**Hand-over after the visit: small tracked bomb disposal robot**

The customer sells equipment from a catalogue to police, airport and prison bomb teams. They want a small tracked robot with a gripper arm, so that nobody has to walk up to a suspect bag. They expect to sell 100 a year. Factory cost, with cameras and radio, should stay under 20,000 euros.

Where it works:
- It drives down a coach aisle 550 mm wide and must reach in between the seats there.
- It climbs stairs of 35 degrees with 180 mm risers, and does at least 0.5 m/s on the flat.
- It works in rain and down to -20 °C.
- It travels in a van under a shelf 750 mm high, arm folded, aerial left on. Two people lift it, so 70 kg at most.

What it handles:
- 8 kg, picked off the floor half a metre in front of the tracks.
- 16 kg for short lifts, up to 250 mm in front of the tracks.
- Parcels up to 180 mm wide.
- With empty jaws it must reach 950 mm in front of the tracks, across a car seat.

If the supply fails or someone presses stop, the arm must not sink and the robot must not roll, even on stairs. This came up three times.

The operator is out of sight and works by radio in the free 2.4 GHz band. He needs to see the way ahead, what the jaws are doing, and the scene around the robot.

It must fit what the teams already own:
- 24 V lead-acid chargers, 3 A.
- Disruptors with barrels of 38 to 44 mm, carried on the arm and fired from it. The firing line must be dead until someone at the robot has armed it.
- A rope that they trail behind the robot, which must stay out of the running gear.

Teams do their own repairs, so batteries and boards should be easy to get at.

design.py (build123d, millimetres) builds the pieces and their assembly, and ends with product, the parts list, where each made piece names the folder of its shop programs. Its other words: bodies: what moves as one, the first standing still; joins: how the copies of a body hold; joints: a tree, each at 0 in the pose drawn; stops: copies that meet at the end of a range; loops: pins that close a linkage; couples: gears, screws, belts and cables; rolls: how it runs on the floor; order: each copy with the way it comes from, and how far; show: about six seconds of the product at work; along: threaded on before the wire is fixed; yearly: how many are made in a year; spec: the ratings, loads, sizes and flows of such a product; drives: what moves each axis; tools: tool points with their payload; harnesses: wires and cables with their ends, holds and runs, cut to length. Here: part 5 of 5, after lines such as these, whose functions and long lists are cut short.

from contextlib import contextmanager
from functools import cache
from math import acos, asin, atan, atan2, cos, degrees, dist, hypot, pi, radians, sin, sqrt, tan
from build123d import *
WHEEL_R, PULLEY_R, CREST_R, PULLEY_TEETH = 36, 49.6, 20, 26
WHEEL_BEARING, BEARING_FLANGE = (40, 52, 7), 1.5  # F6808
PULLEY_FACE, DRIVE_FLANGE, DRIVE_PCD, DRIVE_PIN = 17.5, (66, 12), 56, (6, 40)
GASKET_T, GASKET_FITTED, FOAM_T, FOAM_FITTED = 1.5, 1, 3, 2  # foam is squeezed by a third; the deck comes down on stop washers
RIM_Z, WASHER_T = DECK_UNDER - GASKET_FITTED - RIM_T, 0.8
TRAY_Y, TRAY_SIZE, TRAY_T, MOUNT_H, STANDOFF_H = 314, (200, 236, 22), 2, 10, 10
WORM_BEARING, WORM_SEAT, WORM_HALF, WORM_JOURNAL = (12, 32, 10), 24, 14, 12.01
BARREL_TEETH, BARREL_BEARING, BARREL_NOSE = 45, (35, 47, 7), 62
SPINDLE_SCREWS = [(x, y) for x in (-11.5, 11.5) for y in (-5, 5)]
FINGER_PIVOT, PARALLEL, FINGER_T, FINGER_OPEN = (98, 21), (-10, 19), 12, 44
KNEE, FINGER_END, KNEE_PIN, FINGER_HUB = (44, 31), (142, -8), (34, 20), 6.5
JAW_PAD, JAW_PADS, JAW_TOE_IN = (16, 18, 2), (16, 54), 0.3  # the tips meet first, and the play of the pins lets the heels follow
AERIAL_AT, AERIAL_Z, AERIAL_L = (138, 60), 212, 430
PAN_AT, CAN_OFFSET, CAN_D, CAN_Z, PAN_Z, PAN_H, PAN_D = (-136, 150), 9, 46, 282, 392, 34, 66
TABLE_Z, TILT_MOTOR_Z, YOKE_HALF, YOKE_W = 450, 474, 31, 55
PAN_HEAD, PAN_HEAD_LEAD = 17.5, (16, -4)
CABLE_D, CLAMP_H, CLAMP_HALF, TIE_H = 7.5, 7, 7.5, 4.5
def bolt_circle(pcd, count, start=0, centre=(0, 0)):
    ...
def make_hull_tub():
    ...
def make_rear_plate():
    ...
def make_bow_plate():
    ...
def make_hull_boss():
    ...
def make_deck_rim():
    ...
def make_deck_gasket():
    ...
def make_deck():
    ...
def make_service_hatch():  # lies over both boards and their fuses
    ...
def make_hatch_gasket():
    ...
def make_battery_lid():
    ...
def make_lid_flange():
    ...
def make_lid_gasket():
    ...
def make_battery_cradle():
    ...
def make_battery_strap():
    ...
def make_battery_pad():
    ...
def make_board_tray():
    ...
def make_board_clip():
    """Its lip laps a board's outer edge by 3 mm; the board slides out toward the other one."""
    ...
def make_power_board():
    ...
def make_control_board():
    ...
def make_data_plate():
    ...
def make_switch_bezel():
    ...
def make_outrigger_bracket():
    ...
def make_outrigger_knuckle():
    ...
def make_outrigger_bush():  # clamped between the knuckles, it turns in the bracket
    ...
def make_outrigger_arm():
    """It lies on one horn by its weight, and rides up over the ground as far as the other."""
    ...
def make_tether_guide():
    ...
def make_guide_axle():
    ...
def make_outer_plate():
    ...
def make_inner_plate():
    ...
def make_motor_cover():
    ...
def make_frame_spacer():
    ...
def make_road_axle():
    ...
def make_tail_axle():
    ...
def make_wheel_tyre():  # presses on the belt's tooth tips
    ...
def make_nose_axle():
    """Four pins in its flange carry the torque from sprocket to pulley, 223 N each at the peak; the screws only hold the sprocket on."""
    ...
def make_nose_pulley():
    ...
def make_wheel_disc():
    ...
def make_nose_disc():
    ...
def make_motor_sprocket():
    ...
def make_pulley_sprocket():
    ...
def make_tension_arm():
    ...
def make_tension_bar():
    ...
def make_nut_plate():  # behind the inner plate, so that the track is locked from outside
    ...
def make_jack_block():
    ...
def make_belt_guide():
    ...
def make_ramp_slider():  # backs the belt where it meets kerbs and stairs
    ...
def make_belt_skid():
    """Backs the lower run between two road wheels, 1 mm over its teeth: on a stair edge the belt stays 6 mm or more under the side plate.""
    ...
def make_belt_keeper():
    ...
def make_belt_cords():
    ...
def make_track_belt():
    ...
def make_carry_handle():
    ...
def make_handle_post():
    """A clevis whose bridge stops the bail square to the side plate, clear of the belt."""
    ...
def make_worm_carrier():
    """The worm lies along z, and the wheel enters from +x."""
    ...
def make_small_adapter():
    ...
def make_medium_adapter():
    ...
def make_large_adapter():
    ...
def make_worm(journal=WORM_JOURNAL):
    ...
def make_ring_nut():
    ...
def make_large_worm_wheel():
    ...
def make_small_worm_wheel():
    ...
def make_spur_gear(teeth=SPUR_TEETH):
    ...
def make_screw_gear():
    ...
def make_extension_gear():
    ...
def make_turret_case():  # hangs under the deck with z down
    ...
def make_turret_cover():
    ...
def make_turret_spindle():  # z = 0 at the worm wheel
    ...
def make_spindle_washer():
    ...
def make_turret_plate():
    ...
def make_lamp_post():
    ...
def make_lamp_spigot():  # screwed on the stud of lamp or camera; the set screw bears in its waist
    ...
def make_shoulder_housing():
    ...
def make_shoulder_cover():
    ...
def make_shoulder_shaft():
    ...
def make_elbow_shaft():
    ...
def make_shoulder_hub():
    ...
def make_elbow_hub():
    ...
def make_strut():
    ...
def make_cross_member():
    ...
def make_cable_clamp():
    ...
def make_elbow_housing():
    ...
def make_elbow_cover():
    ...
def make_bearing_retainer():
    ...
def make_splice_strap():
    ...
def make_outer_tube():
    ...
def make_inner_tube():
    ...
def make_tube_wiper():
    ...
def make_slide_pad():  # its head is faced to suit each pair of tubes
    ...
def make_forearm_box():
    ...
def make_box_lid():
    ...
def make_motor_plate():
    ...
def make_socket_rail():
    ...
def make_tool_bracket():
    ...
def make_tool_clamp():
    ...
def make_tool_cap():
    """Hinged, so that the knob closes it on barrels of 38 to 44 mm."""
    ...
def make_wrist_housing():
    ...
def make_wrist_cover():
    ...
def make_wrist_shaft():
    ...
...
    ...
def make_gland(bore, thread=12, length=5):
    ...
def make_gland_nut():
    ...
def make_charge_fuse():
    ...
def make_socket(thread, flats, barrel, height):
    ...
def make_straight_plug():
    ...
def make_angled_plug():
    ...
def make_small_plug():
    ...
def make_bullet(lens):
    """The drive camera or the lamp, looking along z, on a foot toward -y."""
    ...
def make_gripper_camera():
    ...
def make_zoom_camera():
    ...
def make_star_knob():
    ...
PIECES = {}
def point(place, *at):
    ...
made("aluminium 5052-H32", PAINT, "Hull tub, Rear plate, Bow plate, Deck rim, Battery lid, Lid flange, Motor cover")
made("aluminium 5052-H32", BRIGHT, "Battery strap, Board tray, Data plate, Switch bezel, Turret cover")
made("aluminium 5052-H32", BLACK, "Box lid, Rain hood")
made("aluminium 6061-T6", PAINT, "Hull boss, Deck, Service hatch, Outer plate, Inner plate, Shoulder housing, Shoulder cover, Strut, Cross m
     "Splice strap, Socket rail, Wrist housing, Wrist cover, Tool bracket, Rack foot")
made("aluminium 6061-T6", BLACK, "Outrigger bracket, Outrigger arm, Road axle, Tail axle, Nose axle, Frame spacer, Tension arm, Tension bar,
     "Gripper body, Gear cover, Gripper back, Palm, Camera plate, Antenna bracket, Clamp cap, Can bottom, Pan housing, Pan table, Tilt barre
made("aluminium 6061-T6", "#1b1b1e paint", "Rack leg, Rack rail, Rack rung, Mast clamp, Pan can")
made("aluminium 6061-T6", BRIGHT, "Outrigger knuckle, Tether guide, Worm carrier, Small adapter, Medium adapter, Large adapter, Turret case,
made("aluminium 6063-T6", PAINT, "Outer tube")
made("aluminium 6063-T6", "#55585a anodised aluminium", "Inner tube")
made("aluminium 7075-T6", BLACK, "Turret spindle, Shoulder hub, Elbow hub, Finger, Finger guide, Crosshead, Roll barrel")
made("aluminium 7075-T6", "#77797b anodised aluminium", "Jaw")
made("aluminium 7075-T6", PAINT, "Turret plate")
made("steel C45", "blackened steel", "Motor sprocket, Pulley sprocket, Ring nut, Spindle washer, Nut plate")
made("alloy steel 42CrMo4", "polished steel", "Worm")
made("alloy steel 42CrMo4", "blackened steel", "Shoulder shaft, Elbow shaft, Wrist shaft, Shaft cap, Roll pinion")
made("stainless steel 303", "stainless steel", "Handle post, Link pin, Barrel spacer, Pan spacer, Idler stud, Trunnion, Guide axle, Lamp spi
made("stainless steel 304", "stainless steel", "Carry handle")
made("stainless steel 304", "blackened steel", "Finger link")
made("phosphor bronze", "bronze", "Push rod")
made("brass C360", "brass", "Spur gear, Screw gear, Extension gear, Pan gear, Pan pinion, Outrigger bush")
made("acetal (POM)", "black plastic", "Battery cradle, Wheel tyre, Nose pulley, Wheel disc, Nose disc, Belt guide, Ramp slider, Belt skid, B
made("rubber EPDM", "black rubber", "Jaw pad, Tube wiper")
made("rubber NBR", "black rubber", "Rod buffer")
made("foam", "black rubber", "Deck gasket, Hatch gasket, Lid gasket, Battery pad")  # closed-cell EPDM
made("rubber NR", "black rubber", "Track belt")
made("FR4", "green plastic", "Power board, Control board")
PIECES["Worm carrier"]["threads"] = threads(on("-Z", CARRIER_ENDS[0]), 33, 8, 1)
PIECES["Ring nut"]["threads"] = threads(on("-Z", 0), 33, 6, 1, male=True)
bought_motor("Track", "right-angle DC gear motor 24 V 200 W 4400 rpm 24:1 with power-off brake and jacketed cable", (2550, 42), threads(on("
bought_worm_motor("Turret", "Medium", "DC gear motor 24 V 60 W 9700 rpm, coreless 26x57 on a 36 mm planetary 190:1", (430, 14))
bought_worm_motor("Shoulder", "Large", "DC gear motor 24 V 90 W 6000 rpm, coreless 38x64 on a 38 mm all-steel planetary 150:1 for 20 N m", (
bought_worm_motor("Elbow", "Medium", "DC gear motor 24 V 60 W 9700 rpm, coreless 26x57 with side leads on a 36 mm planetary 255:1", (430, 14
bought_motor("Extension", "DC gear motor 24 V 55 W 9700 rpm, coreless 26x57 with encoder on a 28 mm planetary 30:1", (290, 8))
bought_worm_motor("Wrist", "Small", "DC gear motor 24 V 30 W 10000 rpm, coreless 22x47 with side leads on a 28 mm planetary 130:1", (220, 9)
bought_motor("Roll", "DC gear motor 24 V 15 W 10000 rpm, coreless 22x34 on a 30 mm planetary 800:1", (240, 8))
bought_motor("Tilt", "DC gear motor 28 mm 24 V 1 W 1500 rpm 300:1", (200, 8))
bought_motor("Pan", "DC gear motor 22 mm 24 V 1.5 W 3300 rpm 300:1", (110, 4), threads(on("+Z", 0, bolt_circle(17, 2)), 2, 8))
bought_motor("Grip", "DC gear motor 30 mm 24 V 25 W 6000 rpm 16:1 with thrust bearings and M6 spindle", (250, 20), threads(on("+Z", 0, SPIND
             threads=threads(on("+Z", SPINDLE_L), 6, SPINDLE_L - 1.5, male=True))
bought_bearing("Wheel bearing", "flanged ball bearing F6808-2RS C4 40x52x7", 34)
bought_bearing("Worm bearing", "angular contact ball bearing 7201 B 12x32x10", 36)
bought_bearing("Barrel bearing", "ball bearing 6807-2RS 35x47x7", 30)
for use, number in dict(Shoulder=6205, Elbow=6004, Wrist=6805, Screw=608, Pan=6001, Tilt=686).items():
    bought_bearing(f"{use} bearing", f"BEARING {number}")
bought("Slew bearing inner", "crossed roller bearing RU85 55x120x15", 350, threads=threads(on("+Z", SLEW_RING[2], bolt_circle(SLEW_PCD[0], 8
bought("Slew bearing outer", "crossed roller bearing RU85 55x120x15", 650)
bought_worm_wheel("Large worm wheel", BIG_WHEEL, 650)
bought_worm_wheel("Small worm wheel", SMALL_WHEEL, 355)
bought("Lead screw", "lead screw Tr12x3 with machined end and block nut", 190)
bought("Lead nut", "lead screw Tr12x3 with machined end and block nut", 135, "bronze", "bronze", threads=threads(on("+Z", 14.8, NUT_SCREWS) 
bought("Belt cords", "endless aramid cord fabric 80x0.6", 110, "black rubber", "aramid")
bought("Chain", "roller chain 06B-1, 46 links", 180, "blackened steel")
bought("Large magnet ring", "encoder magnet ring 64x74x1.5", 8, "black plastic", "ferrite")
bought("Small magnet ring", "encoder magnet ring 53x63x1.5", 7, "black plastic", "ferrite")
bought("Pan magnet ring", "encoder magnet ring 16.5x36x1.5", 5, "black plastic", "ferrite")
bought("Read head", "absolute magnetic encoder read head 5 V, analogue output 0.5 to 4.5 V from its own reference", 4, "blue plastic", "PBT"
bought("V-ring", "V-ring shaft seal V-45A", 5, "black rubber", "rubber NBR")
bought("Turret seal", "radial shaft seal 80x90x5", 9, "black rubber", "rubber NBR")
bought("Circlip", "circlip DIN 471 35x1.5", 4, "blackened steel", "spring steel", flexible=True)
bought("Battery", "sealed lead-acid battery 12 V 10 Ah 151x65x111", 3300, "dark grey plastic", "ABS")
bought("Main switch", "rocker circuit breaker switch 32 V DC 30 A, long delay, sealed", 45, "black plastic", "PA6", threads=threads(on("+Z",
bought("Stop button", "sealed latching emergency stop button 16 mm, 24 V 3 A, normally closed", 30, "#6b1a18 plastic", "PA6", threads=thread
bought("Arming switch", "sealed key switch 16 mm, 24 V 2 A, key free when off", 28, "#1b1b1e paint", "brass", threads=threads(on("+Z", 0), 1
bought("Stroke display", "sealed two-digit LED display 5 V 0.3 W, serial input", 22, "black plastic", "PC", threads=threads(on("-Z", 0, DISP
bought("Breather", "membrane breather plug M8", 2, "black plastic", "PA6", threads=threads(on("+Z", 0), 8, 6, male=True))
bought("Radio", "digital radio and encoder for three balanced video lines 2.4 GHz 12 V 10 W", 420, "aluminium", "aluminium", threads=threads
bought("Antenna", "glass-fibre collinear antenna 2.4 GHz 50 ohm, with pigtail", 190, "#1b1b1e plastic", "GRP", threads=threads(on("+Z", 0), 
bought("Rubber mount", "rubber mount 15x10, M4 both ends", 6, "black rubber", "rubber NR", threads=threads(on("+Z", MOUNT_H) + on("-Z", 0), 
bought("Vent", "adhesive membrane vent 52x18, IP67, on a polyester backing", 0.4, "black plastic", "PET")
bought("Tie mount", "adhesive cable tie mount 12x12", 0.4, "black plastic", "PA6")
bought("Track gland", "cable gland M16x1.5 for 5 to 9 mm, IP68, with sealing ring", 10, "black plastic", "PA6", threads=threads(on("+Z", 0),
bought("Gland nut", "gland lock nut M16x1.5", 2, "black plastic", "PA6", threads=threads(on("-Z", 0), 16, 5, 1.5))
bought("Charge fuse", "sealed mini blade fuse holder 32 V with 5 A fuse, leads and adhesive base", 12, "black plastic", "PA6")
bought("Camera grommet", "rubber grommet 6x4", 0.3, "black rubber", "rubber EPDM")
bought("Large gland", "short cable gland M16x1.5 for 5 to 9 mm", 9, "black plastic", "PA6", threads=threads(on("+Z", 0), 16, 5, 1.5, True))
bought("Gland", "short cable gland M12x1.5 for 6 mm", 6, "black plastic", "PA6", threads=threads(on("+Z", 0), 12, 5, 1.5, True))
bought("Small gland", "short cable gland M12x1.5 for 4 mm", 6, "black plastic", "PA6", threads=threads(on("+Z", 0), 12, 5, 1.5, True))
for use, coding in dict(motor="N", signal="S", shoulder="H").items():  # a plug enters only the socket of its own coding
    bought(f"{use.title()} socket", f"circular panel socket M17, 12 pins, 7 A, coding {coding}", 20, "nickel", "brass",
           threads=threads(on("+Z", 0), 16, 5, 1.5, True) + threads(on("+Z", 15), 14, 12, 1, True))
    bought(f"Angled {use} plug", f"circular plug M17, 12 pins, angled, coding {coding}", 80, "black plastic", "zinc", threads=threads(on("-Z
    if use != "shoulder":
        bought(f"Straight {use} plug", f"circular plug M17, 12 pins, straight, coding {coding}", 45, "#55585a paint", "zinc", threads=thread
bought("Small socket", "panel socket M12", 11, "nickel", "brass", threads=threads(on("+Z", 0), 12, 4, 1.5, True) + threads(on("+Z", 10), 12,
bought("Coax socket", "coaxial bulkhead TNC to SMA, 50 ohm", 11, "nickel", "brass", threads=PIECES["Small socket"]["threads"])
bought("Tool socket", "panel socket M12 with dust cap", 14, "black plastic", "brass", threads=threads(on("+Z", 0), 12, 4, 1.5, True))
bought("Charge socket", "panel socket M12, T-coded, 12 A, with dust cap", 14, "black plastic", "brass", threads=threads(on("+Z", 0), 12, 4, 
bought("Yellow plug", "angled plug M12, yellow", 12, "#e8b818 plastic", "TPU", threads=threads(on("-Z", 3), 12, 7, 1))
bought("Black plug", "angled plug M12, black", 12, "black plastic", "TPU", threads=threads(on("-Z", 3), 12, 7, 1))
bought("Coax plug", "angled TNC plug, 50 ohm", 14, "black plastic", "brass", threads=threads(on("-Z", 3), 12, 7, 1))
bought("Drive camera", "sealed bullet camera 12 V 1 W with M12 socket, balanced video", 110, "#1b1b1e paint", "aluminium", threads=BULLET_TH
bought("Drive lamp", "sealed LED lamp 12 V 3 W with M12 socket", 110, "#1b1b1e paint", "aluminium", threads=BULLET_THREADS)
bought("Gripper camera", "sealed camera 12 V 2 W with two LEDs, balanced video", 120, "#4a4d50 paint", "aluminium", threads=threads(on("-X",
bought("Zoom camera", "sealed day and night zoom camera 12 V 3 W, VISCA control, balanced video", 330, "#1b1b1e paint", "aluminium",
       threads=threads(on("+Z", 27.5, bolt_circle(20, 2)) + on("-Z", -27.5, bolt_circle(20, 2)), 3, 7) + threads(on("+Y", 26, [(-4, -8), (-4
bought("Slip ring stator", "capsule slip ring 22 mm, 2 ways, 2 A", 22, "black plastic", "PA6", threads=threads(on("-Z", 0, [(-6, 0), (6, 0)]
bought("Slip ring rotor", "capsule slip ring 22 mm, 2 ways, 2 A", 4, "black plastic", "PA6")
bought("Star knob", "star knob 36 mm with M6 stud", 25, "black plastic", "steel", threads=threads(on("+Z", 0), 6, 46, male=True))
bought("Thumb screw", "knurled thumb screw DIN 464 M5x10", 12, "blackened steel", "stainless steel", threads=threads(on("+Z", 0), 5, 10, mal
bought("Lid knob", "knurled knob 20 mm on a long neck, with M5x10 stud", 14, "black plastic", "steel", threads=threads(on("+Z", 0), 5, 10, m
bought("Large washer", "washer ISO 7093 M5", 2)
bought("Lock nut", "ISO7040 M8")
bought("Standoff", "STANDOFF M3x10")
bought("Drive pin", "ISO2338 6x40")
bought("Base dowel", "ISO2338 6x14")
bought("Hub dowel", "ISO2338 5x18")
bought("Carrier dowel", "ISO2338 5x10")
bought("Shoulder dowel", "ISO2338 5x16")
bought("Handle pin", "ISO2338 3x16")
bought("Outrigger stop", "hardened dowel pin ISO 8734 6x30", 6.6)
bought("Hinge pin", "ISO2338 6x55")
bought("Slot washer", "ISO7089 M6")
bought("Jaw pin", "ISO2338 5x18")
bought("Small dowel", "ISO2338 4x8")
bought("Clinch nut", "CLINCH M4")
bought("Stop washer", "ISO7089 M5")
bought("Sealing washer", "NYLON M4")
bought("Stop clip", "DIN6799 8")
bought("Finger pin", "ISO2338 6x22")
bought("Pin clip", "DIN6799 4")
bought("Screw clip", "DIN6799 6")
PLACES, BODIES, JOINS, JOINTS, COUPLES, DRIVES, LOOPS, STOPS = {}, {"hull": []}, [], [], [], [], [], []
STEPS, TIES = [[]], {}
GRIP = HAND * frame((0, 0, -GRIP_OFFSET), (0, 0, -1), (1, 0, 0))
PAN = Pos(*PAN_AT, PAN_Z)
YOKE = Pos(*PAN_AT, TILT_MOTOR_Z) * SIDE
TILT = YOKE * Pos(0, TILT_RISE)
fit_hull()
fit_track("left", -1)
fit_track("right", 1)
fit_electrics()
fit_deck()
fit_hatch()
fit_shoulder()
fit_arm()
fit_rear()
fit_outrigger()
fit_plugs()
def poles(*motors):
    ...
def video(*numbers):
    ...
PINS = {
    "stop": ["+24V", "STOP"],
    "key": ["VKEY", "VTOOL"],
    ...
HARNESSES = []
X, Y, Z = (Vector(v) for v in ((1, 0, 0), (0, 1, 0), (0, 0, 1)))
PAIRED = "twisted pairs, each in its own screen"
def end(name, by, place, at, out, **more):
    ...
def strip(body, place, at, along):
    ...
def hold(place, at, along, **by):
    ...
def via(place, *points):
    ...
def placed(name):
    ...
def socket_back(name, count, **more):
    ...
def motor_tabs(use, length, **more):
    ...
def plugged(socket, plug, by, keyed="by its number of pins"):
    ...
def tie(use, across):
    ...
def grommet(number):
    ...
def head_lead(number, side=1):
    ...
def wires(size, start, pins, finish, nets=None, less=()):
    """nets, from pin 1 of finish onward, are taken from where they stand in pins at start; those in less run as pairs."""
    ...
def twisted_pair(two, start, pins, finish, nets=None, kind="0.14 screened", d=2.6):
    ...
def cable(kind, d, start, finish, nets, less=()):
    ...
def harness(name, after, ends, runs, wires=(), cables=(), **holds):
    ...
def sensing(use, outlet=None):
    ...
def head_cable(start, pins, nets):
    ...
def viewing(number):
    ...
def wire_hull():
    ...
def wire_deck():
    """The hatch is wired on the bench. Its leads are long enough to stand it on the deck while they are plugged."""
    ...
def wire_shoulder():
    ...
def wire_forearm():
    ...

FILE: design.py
def wire_mast():
    nets = PINS["mast"]
    ends = dict(deck=plugged("Small socket-1", "Black plug-2", "M12 12"), post=plugged("Small socket-4", "Black plug-3", "M12 12"))
    harness("Camera post", "Black plug-3", ends, [["deck", 130, "foot", 375, [-126, 20, 178], [-128, -25, 240], [-132, 25, 305], "post"]],
            cables=[cable(f"0.14 screened cable, {PAIRED}", 7, "deck", "post", nets)], foot=tie("rack foot", 7))
    top, zoom = TABLE_Z - PAN_Z, [*viewing(3), "ZOOM_TX", "ZOOM_RX"]
    ends = dict(socket=socket_back("Small socket-4", 12, after="Small socket-4"), head={**head_lead(5), "by": "solder", "after": "Read head-5"},
                pan=motor_tabs("Pan", 60, after="Pan motor-1"),
                tilt=end("Tilt motor-1", "solder", YOKE, (0, -11, 22), -Y, after="Tilt motor-1"), camera=end("Zoom camera-1", "lead", TILT, (-40, 0, 0), -X), jacket=strip("pan", PAN, (0, -24, top - 6), Y))
    runs = [["socket", 75, "pan"], ["socket", 124, *via(PAN, (*PAN_HEAD_LEAD, -60)), "top", 32, *via(PAN, (20, 6, 4)), "head"],
            ["socket", 180, *via(PAN, (0, 0, -60), (0, 0, 0)), "table"], ["table", 42, *via(PAN, (10, 0, top - 3)), "tilt"],
            ["table", 32, *via(PAN, (0, -10, top - 6)), "jacket"], ["jacket", 11.5, "exit", 230, *via(PAN, (0, -85, top + 15), (0, -90, top + 85)), "camera"]]
    inside = [wire for name, some in (("pan", poles("PAN")), ("tilt", poles("TILT")), ("jacket", zoom)) for wire in wires("AWG26 PTFE", "socket", nets, name, some, video(3))]
    cables = [head_cable("socket", nets, sensing("PAN", "MAST")), twisted_pair(video(3), "socket", nets, "jacket", zoom, "0.08 screened robot cable,", 2),
              cable("0.08 robot cable, twisted pairs", 4, "jacket", "camera", zoom)]
    harness("Camera head", "@can bottom", ends, runs, inside, cables, top=hold(PAN, (*PAN_HEAD_LEAD, -2), Z, by="glue", on="Pan can-1", after="Read head-5"), table=grommet(2), exit=grommet(3))
    ends = dict(deck=plugged("Coax socket-1", "Coax plug-1", "BNC"), foot=end("Antenna-1", "lead", placed("Antenna-1"), (0, 0, -18), -Z))
    harness("Antenna", "Coax plug-1", ends, [["deck", 200, [128, 180, 172], [136, 85, 170], "foot"]], cables=[{"kind": "coax RG174", "d": 2.8, "from": "deck", "to": "foot", "amps": 0.1}])


wire_hull()
wire_deck()
wire_shoulder()
wire_forearm()
wire_mast()


def copies(piece, shape):
    return [shape.moved(place) for place in PLACES[piece]]


if __name__ == "__main__":
    assembly = Compound(children=[
        *copies("Hull tub", make_hull_tub()),  # Hull tub
        *copies("Rear plate", make_rear_plate()),  # Rear plate
        *copies("Bow plate", make_bow_plate()),  # Bow plate
        *copies("Deck rim", make_deck_rim()),  # Deck rim
        *copies("Hull boss", make_hull_boss()),  # Hull boss
        *copies("Tie mount", make_tie_mount()),  # Tie mount
        *copies("Data plate", make_data_plate()),  # Data plate
        *copies("Outrigger bracket", make_outrigger_bracket()),  # Outrigger bracket
        *copies("Button screw M6x16", make_screw("ISO7380", 6, 16)),  # Button screw M6x16
        *copies("Inner plate", make_inner_plate()),  # Inner plate
        *copies("Ramp slider", make_ramp_slider()),  # Ramp slider
        *copies("Belt skid", make_belt_skid()),  # Belt skid
        *copies("Button screw M4x16", make_screw("ISO7380", 4, 16)),  # Button screw M4x16
        *copies("Track motor", make_track_motor()),  # Track motor
        *copies("Track motor shaft", make_track_motor_shaft()),  # Track motor shaft
        *copies("Motor sprocket", make_motor_sprocket()),  # Motor sprocket
        *copies("Large washer", stepped(0, [(15, 1.2)], 5.3)),  # Large washer
        *copies("Button screw M5x10", make_screw("ISO7380", 5, 10)),  # Button screw M5x10
        *copies("Tail axle", make_tail_axle()),  # Tail axle
        *copies("Wheel tyre", make_wheel_tyre()),  # Wheel tyre
        *copies("Wheel bearing inner", make_inner_ring(*WHEEL_BEARING)),  # Wheel bearing inner
        *copies("Wheel bearing outer", make_outer_ring(*WHEEL_BEARING, BEARING_FLANGE)),  # Wheel bearing outer
        *copies("Tension arm", make_tension_arm()),  # Tension arm
        *copies("Tension bar", make_tension_bar()),  # Tension bar
        *copies("Road axle", make_road_axle()),  # Road axle
        *copies("Nose axle", make_nose_axle()),  # Nose axle
        *copies("Drive pin", stepped(0, [DRIVE_PIN])),  # Drive pin
        *copies("Nose pulley", make_nose_pulley()),  # Nose pulley
        *copies("Pulley sprocket", make_pulley_sprocket()),  # Pulley sprocket
        *copies("Button screw M5x16", make_screw("ISO7380", 5, 16)),  # Button screw M5x16
        *copies("Jack block", make_jack_block()),  # Jack block
        *copies("Hex screw M8x50", make_screw("ISO4017", 8, 50)),  # Hex screw M8x50
        *copies("Belt guide", make_belt_guide()),  # Belt guide
        *copies("Outer plate", make_outer_plate()),  # Outer plate
        *copies("Frame spacer", make_frame_spacer()),  # Frame spacer
        *copies("Hex screw M8x20", make_screw("ISO4017", 8, 20)),  # Hex screw M8x20
        *copies("Carry handle", make_carry_handle()),  # Carry handle
        *copies("Handle post", make_handle_post()),  # Handle post
        *copies("Handle pin", stepped(0, [(3, 16)])),  # Handle pin
        *copies("Lock nut", make_lock_nut()),  # Lock nut
        *copies("Nut plate", make_nut_plate()),  # Nut plate
        *copies("Slot washer", stepped(0, [(12, 1.6)], 6.4)),  # Slot washer
        *copies("Cap screw M6x90", make_screw("ISO4762", 6, 90)),  # Cap screw M6x90
        *copies("Chain", make_chain()),  # Chain
        *copies("Motor cover", make_motor_cover()),  # Motor cover
        *copies("Button screw M3x8", make_screw("ISO7380", 3, 8)),  # Button screw M3x8
        *copies("Belt cords", make_belt_cords()),  # Belt cords
        *copies("Track belt", make_track_belt()),  # Track belt
        *copies("Wheel disc", make_wheel_disc()),  # Wheel disc
        *copies("Countersunk screw M6x20", make_screw("ISO10642", 6, 20)),  # Countersunk screw M6x20
        *copies("Nose disc", make_nose_disc()),  # Nose disc
        *copies("Hex screw M6x20", make_screw("ISO4017", 6, 20)),  # Hex screw M6x20
        *copies("Belt keeper", make_belt_keeper()),  # Belt keeper
        *copies("Countersunk screw M4x14", make_screw("ISO10642", 4, 14)),  # Countersunk screw M4x14
        *copies("Hex screw M8x35", make_screw("ISO4017", 8, 35)),  # Hex screw M8x35
        *copies("Track gland", make_gland(CABLE_D, 16, 8)),  # Track gland
        *copies("Gland nut", make_gland_nut()),  # Gland nut
        *copies("Charge fuse", make_charge_fuse()),  # Charge fuse
        *copies("Main switch", make_breaker()),  # Main switch
        *copies("Switch bezel", make_switch_bezel()),  # Switch bezel
        *copies("Button screw M3x12", make_screw("ISO7380", 3, 12)),  # Button screw M3x12
        *copies("Charge socket", make_socket(12, 15, 14, 13)),  # Charge socket
        *copies("Radio", make_radio()),  # Radio
        *copies("Sealing washer", stepped(0, [(9, WASHER_T)], 4.3)),  # Sealing washer
        *copies("Button screw M4x10", make_screw("ISO7380", 4, 10)),  # Button screw M4x10
        *copies("Board tray", make_board_tray()),  # Board tray
        *copies("Standoff", stepped(0, [(4.2, STANDOFF_H)], 3)),  # Standoff
        *copies("Board clip", make_board_clip()),  # Board clip
        *copies("Rubber mount", make_rubber_mount()),  # Rubber mount
        *copies("Button screw M4x6", make_screw("ISO7380", 4, 6)),  # Button screw M4x6
        *copies("Power board", make_power_board()),  # Power board
        *copies("Control board", make_control_board()),  # Control board
        *copies("Button screw M4x8", make_screw("ISO7380", 4, 8)),  # Button screw M4x8
        *copies("Battery cradle", make_battery_cradle()),  # Battery cradle
        *copies("Button screw M4x12", make_screw("ISO7380", 4, 12)),  # Button screw M4x12
        *copies("Battery", make_battery()),  # Battery
        *copies("Battery strap", make_battery_strap()),  # Battery strap
        *copies("Battery pad", make_battery_pad()),  # Battery pad
        *copies("Deck gasket", make_deck_gasket()),  # Deck gasket
        *copies("Stop washer", stepped(0, [(10, GASKET_FITTED)], 5.3)),  # Stop washer
        *copies("Turret case", make_turret_case()),  # Turret case
        *copies("Read head", make_read_head()),  # Read head
        *copies("Countersunk screw M3x14", make_screw("ISO10642", 3, 14)),  # Countersunk screw M3x14
        *copies("Worm carrier", make_worm_carrier()),  # Worm carrier
        *copies("Carrier dowel", stepped(0, [(5, 10)])),  # Carrier dowel
        *copies("Shoulder dowel", stepped(0, [(5, 16)])),  # Shoulder dowel
        *copies("Small adapter", make_small_adapter()),  # Small adapter
        *copies("Medium adapter", make_medium_adapter()),  # Medium adapter
        *copies("Large adapter", make_large_adapter()),  # Large adapter
        *copies("Cap screw M3x12", make_screw("ISO4762", 3, 12)),  # Cap screw M3x12
        *copies("Turret motor", make_worm_motor("Medium", 95, (26, 57))),  # Turret motor
        *copies("Turret motor shaft", make_tang_shaft(10)),  # Turret motor shaft
        *copies("Cap screw M3x10", make_screw("ISO4762", 3, 10)),  # Cap screw M3x10
        *copies("Worm", make_worm()),  # Worm
        *copies("Worm bearing inner", make_inner_ring(*WORM_BEARING)),  # Worm bearing inner
        *copies("Worm bearing outer", make_outer_ring(*WORM_BEARING)),  # Worm bearing outer
        *copies("Ring nut", make_ring_nut()),  # Ring nut
        *copies("Large worm wheel", make_large_worm_wheel()),  # Large worm wheel
        *copies("Large magnet ring", stepped(0, [(74, 1.5)], 64)),  # Large magnet ring
        *copies("Countersunk screw M3x20", make_screw("ISO10642", 3, 20)),  # Countersunk screw M3x20
        *copies("Slew bearing outer", make_slew_outer()),  # Slew bearing outer
        *copies("Slew bearing inner", make_slew_inner()),  # Slew bearing inner
        *copies("Deck", make_deck()),  # Deck
        *copies("Turret seal", make_turret_seal()),  # Turret seal
        *copies("Countersunk screw M5x30", make_screw("ISO10642", 5, 30)),  # Countersunk screw M5x30
        *copies("Turret spindle", make_turret_spindle()),  # Turret spindle
        *copies("Cap screw M5x20", make_screw("ISO4762", 5, 20)),  # Cap screw M5x20
        *copies("Base dowel", stepped(0, [(6, 14)])),  # Base dowel
        *copies("Spindle washer", make_spindle_washer()),  # Spindle washer
        *copies("Countersunk screw M6x16", make_screw("ISO10642", 6, 16)),  # Countersunk screw M6x16
        *copies("Turret cover", make_turret_cover()),  # Turret cover
        *copies("Countersunk screw M3x8", make_screw("ISO10642", 3, 8)),  # Countersunk screw M3x8
        *copies("Rack foot", make_rack_foot()),  # Rack foot
        *copies("Countersunk screw M5x16", make_screw("ISO10642", 5, 16)),  # Countersunk screw M5x16
        *copies("Hatch gasket", make_hatch_gasket()),  # Hatch gasket
        *copies("Service hatch", make_service_hatch()),  # Service hatch
        *copies("Motor socket", make_socket(16, 20, 14, 15)),  # Motor socket
        *copies("Signal socket", make_socket(16, 20, 14, 15)),  # Signal socket
        *copies("Shoulder socket", make_socket(16, 20, 14, 15)),  # Shoulder socket
        *copies("Small socket", make_socket(12, 15, 12, 10)),  # Small socket
        *copies("Coax socket", make_socket(12, 15, 12, 10)),  # Coax socket
        *copies("Arming switch", make_key_switch()),  # Arming switch
        *copies("Stop button", stepped(-26, [(14, -5), (16, 0), (22, 8), (14, 13), (30, 24)])),  # Stop button
        *copies("Shoulder housing", make_shoulder_housing()),  # Shoulder housing
        *copies("Countersunk screw M3x12", make_screw("ISO10642", 3, 12)),  # Countersunk screw M3x12
        *copies("Shoulder motor", make_worm_motor("Large", 119, (38, 64))),  # Shoulder motor
        *copies("Shoulder motor shaft", make_tang_shaft(10)),  # Shoulder motor shaft
        *copies("Shoulder shaft", make_shoulder_shaft()),  # Shoulder shaft
        *copies("Shoulder bearing inner", make_inner_ring(25, 52, 15)),  # Shoulder bearing inner
        *copies("Shoulder bearing outer", make_outer_ring(25, 52, 15)),  # Shoulder bearing outer
        *copies("Large gland", make_gland(CABLE_D, 16)),  # Large gland
        *copies("Breather", stepped(-6, [(8, 0), (11, 3), (9, 4.5)])),  # Breather
        *copies("Small gland", make_gland(4)),  # Small gland
        *copies("Shoulder cover", make_shoulder_cover()),  # Shoulder cover
        *copies("Shoulder hub", make_shoulder_hub()),  # Shoulder hub
        *copies("V-ring", make_v_ring()),  # V-ring
        *copies("Turret plate", make_turret_plate()),  # Turret plate
        *copies("Countersunk screw M6x14", make_screw("ISO10642", 6, 14)),  # Countersunk screw M6x14
        *copies("Lamp post", make_lamp_post()),  # Lamp post
        *copies("Cap screw M6x14", make_screw("ISO4762", 6, 14)),  # Cap screw M6x14
        *copies("Strut", make_strut()),  # Strut
        *copies("Cap screw M5x18", make_screw("ISO4762", 5, 18)),  # Cap screw M5x18
        *copies("Cross member", make_cross_member()),  # Cross member
        *copies("Elbow housing", make_elbow_housing()),  # Elbow housing
        *copies("Elbow motor", make_worm_motor("Medium", 95, (26, 57))),  # Elbow motor
        *copies("Elbow motor shaft", make_tang_shaft(10)),  # Elbow motor shaft
        *copies("Elbow shaft", make_elbow_shaft()),  # Elbow shaft
        *copies("Small worm wheel", make_small_worm_wheel()),  # Small worm wheel
        *copies("Small magnet ring", stepped(0, [(63, 1.5)], 53)),  # Small magnet ring
        *copies("Elbow bearing inner", make_inner_ring(20, 42, 12)),  # Elbow bearing inner
        *copies("Elbow bearing outer", make_outer_ring(20, 42, 12)),  # Elbow bearing outer
        *copies("Elbow cover", make_elbow_cover()),  # Elbow cover
        *copies("Elbow hub", make_elbow_hub()),  # Elbow hub
        *copies("Screw gear", make_screw_gear()),  # Screw gear
        *copies("Lead screw", make_lead_screw()),  # Lead screw
        *copies("Bearing retainer", make_bearing_retainer()),  # Bearing retainer
        *copies("Screw bearing inner", make_inner_ring(8, 22, 7)),  # Screw bearing inner
        *copies("Screw bearing outer", make_outer_ring(8, 22, 7)),  # Screw bearing outer
        *copies("Screw clip", make_clip(6, 12, 0.7, 5.2)),  # Screw clip
        *copies("Set screw M3x4", make_screw("ISO4026", 3, 4)),  # Set screw M3x4
        *copies("Lead nut", make_lead_nut()),  # Lead nut
        *copies("Stop clip", make_clip(8, 16, 1, 6.6)),  # Stop clip
        *copies("Inner tube", make_inner_tube()),  # Inner tube
        *copies("Clinch nut", stepped(-0.9, [(5.4, 0), (7.9, 2)], 4)),  # Clinch nut
        *copies("Slide pad", make_slide_pad()),  # Slide pad
        *copies("Outer tube", make_outer_tube()),  # Outer tube
        *copies("Tool bracket", make_tool_bracket()),  # Tool bracket
        *copies("Tube wiper", make_tube_wiper()),  # Tube wiper
        *copies("Splice strap", make_splice_strap()),  # Splice strap
        *copies("Button screw M5x8", make_screw("ISO7380", 5, 8)),  # Button screw M5x8
        *copies("Button screw M5x12", make_screw("ISO7380", 5, 12)),  # Button screw M5x12
        *copies("Forearm box", make_forearm_box()),  # Forearm box
        *copies("Button screw M3x6", make_screw("ISO7380", 3, 6)),  # Button screw M3x6
        *copies("Motor plate", make_motor_plate()),  # Motor plate
        *copies("Extension motor", make_gearmotor(28, 90, can=(26, 62))),  # Extension motor
        *copies("Extension motor shaft", make_flat_shaft(6)),  # Extension motor shaft
        *copies("Extension gear", make_extension_gear()),  # Extension gear
        *copies("Socket rail", make_socket_rail()),  # Socket rail
        *copies("Tool socket", make_socket(12, 15, 14, 13)),  # Tool socket
        *copies("Countersunk screw M3x16", make_screw("ISO10642", 3, 16)),  # Countersunk screw M3x16
        *copies("Box lid", make_box_lid()),  # Box lid
        *copies("Stroke display", make_stroke_display()),  # Stroke display
        *copies("Wrist housing", make_wrist_housing()),  # Wrist housing
        *copies("Wrist bearing inner", make_inner_ring(25, 37, 7)),  # Wrist bearing inner
        *copies("Wrist bearing outer", make_outer_ring(25, 37, 7)),  # Wrist bearing outer
        *copies("Wrist motor", make_worm_motor("Small", 82, (22, 47))),  # Wrist motor
        *copies("Wrist motor shaft", make_tang_shaft(8)),  # Wrist motor shaft
        *copies("Countersunk screw M4x10", make_screw("ISO10642", 4, 10)),  # Countersunk screw M4x10
        *copies("Gripper body", make_gripper_body()),  # Gripper body
        *copies("Roll motor", make_gearmotor(30, 78, can=(22, 34))),  # Roll motor
        *copies("Roll motor shaft", make_keyed_shaft()),  # Roll motor shaft
        *copies("Countersunk screw M3x10", make_screw("ISO10642", 3, 10)),  # Countersunk screw M3x10
        *copies("Barrel bearing inner", make_inner_ring(*BARREL_BEARING)),  # Barrel bearing inner

        *copies("Barrel bearing outer", make_outer_ring(*BARREL_BEARING)),  # Barrel bearing outer
        *copies("Roll barrel", make_roll_barrel()),  # Roll barrel
        *copies("Grip motor", make_gearmotor(30, 68, SPINDLE_SCREWS, shaft=10)),  # Grip motor
        *copies("Grip motor shaft", make_grip_spindle()),  # Grip motor shaft
        *copies("Countersunk screw M3x25", make_screw("ISO10642", 3, 25)),  # Countersunk screw M3x25
        *copies("Barrel plug", make_barrel_plug()),  # Barrel plug
        *copies("Barrel spacer", make_barrel_spacer()),  # Barrel spacer
        *copies("Circlip", make_circlip()),  # Circlip
        *copies("Roll pinion", make_roll_pinion()),  # Roll pinion
        *copies("Gear cover", make_gear_cover()),  # Gear cover
        *copies("Gripper back", make_gripper_back()),  # Gripper back
        *copies("Slip ring stator", make_slip_ring()),  # Slip ring stator
        *copies("Slip ring rotor", stepped(10, [(8, 36)])),  # Slip ring rotor
        *copies("Gland", make_gland(6)),  # Gland
        *copies("Camera plate", make_camera_plate()),  # Camera plate
        *copies("Gripper camera", make_gripper_camera()),  # Gripper camera
        *copies("Camera grommet", stepped(-2.5, [(6.3, 0), (9, 1.5)], 4)),  # Camera grommet
        *copies("Wrist shaft", make_wrist_shaft()),  # Wrist shaft
        *copies("Small dowel", stepped(0, [(4, 8)])),  # Small dowel
        *copies("Cap screw M4x10", make_screw("ISO4762", 4, 10)),  # Cap screw M4x10
        *copies("Push rod", make_push_rod()),  # Push rod
        *copies("Rod buffer", make_rod_buffer()),  # Rod buffer
        *copies("Palm", make_palm()),  # Palm
        *copies("Cap screw M4x16", make_screw("ISO4762", 4, 16)),  # Cap screw M4x16
        *copies("Crosshead", make_crosshead()),  # Crosshead
        *copies("Button screw M8x25", make_screw("ISO7380", 8, 25)),  # Button screw M8x25
        *copies("Finger", make_finger()),  # Finger
        *copies("Finger pin", stepped(0, [(6, 22)])),  # Finger pin
        *copies("Finger guide", make_finger_guide()),  # Finger guide
        *copies("Jaw", make_jaw()),  # Jaw
        *copies("Jaw pad", make_jaw_pad()),  # Jaw pad
        *copies("Jaw pin", stepped(0, [(5, 18)])),  # Jaw pin
        *copies("Finger link", make_finger_link()),  # Finger link
        *copies("Link pin", make_link_pin()),  # Link pin
        *copies("Pin clip", make_clip(4, 9, 0.7, 3.3)),  # Pin clip
        *copies("Shaft cap", make_shaft_cap()),  # Shaft cap
        *copies("Wrist cover", make_wrist_cover()),  # Wrist cover
        *copies("Hub dowel", stepped(0, [(5, 18)])),  # Hub dowel
        *copies("Tool clamp", make_tool_clamp()),  # Tool clamp
        *copies("Cap screw M6x25", make_screw("ISO4762", 6, 25)),  # Cap screw M6x25
        *copies("Tool cap", make_tool_cap()),  # Tool cap
        *copies("Hinge pin", stepped(0, [(6, 55)])),  # Hinge pin
        *copies("Star knob", make_star_knob()),  # Star knob
        *copies("Drive camera", make_bullet(24)),  # Drive camera
        *copies("Lamp spigot", make_lamp_spigot()),  # Lamp spigot
        *copies("Set screw M4x5", make_screw("ISO4026", 4, 5)),  # Set screw M4x5
        *copies("Drive lamp", make_bullet(34)),  # Drive lamp
        *copies("Lid gasket", make_lid_gasket()),  # Lid gasket
        *copies("Lid flange", make_lid_flange()),  # Lid flange
        *copies("Battery lid", make_battery_lid()),  # Battery lid
        *copies("Vent", make_vent()),  # Vent
        *copies("Thumb screw", stepped(-10, [(5, 0), (10, 7.5), (20, 11.5)])),  # Thumb screw
        *copies("Lid knob", stepped(-10, [(5, 0), (10, 4), (7, 32), (20, 40)])),  # Lid knob
        *copies("Rack rail", make_rack_rail()),  # Rack rail
        *copies("Rack rung", make_rack_rung()),  # Rack rung
        *copies("Rack leg", make_rack_leg()),  # Rack leg
        *copies("Antenna bracket", make_antenna_bracket()),  # Antenna bracket
        *copies("Antenna", stepped(-18, [(12, -10), (16, 0), (19, 8), (17, 16), (20, 50), (21, AERIAL_L)])),  # Antenna
        *copies("Pan can", make_pan_can()),  # Pan can
        *copies("Mast clamp", make_mast_clamp()),  # Mast clamp
        *copies("Pan motor", make_gearmotor(22, 60, bolt_circle(17, 2), 2, 10, 6)),  # Pan motor
        *copies("Pan motor shaft", make_flat_shaft(4, 6, 13.5)),  # Pan motor shaft
        *copies("Cap screw M2x8", make_screw("ISO4762", 2, 8)),  # Cap screw M2x8
        *copies("Pan pinion", make_pan_pinion()),  # Pan pinion
        *copies("Pan housing", make_pan_housing()),  # Pan housing
        *copies("Pan bearing inner", make_inner_ring(12, 28, 8)),  # Pan bearing inner
        *copies("Pan bearing outer", make_outer_ring(12, 28, 8)),  # Pan bearing outer
        *copies("Pan spacer", make_pan_spacer()),  # Pan spacer
        *copies("Pan table", make_pan_table()),  # Pan table
        *copies("Tilt barrel", make_tilt_barrel()),  # Tilt barrel
        *copies("Countersunk screw M3x30", make_screw("ISO10642", 3, 30)),  # Countersunk screw M3x30
        *copies("Pan gear", make_pan_gear()),  # Pan gear
        *copies("Pan magnet ring", stepped(0, [(2 * PAN_HEAD + 1, 1.5)], 16.55)),  # Pan magnet ring
        *copies("Gear arm", make_gear_arm()),  # Gear arm
        *copies("Tilt motor", make_gearmotor(28, 60)),  # Tilt motor
        *copies("Tilt motor shaft", make_flat_shaft(6)),  # Tilt motor shaft
        *copies("Idler stud", make_idler_stud()),  # Idler stud
        *copies("Tilt bearing inner", make_inner_ring(6, 13, 5)),  # Tilt bearing inner
        *copies("Tilt bearing outer", make_outer_ring(6, 13, 5)),  # Tilt bearing outer
        *copies("Zoom camera", make_zoom_camera()),  # Zoom camera
        *copies("Trunnion", make_trunnion()),  # Trunnion
        *copies("Rain hood", make_rain_hood()),  # Rain hood
        *copies("Cap screw M4x8", make_screw("ISO4762", 4, 8)),  # Cap screw M4x8
        *copies("Idle arm", make_idle_arm()),  # Idle arm
        *copies("Motor cap", make_motor_cap()),  # Motor cap
        *copies("Spur gear", make_spur_gear()),  # Spur gear
        *copies("Yoke cover", make_yoke_cover()),  # Yoke cover
        *copies("Can bottom", make_can_bottom()),  # Can bottom
        *copies("Clamp cap", make_clamp_cap()),  # Clamp cap
        *copies("Countersunk screw M4x20", make_screw("ISO10642", 4, 20)),  # Countersunk screw M4x20
        *copies("Outrigger stop", stepped(0, [(6, 30)])),  # Outrigger stop
        *copies("Outrigger bush", make_outrigger_bush()),  # Outrigger bush
        *copies("Outrigger knuckle", make_outrigger_knuckle()),  # Outrigger knuckle
        *copies("Guide axle", make_guide_axle()),  # Guide axle
        *copies("Tether guide", make_tether_guide()),  # Tether guide
        *copies("Outrigger arm", make_outrigger_arm()),  # Outrigger arm
        *copies("Button screw M6x20", make_screw("ISO7380", 6, 20)),  # Button screw M6x20
        *copies("Cap screw M8x80", make_screw("ISO4762", 8, 80)),  # Cap screw M8x80
        *copies("Cable clamp", make_cable_clamp()),  # Cable clamp
        *copies("Angled motor plug", make_angled_plug()),  # Angled motor plug
        *copies("Angled signal plug", make_angled_plug()),  # Angled signal plug
        *copies("Angled shoulder plug", make_angled_plug()),  # Angled shoulder plug
        *copies("Straight motor plug", make_straight_plug()),  # Straight motor plug
        *copies("Straight signal plug", make_straight_plug()),  # Straight signal plug
        *copies("Yellow plug", make_small_plug()),  # Yellow plug
        *copies("Black plug", make_small_plug()),  # Black plug
        *copies("Coax plug", make_small_plug()),  # Coax plug
        *copies("Cap screw M4x20", make_screw("ISO4762", 4, 20)),  # Cap screw M4x20
    ])

product = {
    "name": "Tracked bomb disposal robot",
    "yearly": 100,
    "pieces": PIECES,
    "bodies": BODIES,
    "joins": JOINS,
    "joints": JOINTS,
    "stops": STOPS,
    "loops": LOOPS,
    "couples": COUPLES,
    "drives": DRIVES,
    "rolls": {"along": [0, 1, 0], "wheels": []},  # it runs on its belts, and no wheel touches the floor
    # The drives hold 8 kg at any reach, and lift 16 kg with the strut upright and the telescope in. With 8 kg the robot tips 1135 mm ahead of the
    # turret and 855 mm beside it; the controller is to halt the arm at 980 and 720 (with 16 kg at 640 and 520), from its angles, stroke and slope, and from a load limiter that is still to be worked out.
    "tools": [{"on": "Palm-1", "at": point(GRIP, 0, 0, FINGER_PIVOT[0] + FINGER_END[0] + sum(JAW_PADS) / 2), "payload_kg": 8}],
    "harnesses": HARNESSES,
    "order": STEPS[0],
    "show": [
        {"move": {"roll": round(2 * pi * PULLEY_R), "left track": 360, "right track": 360, "camera pan": -25, "grip": -30}, "seconds": 1.2},
        {"move": {"turret": 20, "shoulder": -45, "elbow": 30, "extension": 150, "wrist pitch": -45, "camera tilt": -25, "camera pan": 0}, "seconds": 1.8},
        {"move": {"wrist roll": 90, "grip": 4}, "seconds": 1},
        {"move": {"turret": -40, "shoulder": 10, "elbow": 20, "extension": 0, "wrist pitch": -20, "camera tilt": 15, "camera pan": -35}, "seconds": 1.8},
        {"move": {"roll": 0, "left track": 0, "right track": 0, "turret": 0, "shoulder": 0, "elbow": 0, "wrist pitch": 0, "wrist roll": 0, "camera tilt": 0, "camera pan": 0}, "seconds": 1.2},
    ],
    "spec": {"grams": 56000, "volts": 24},
}
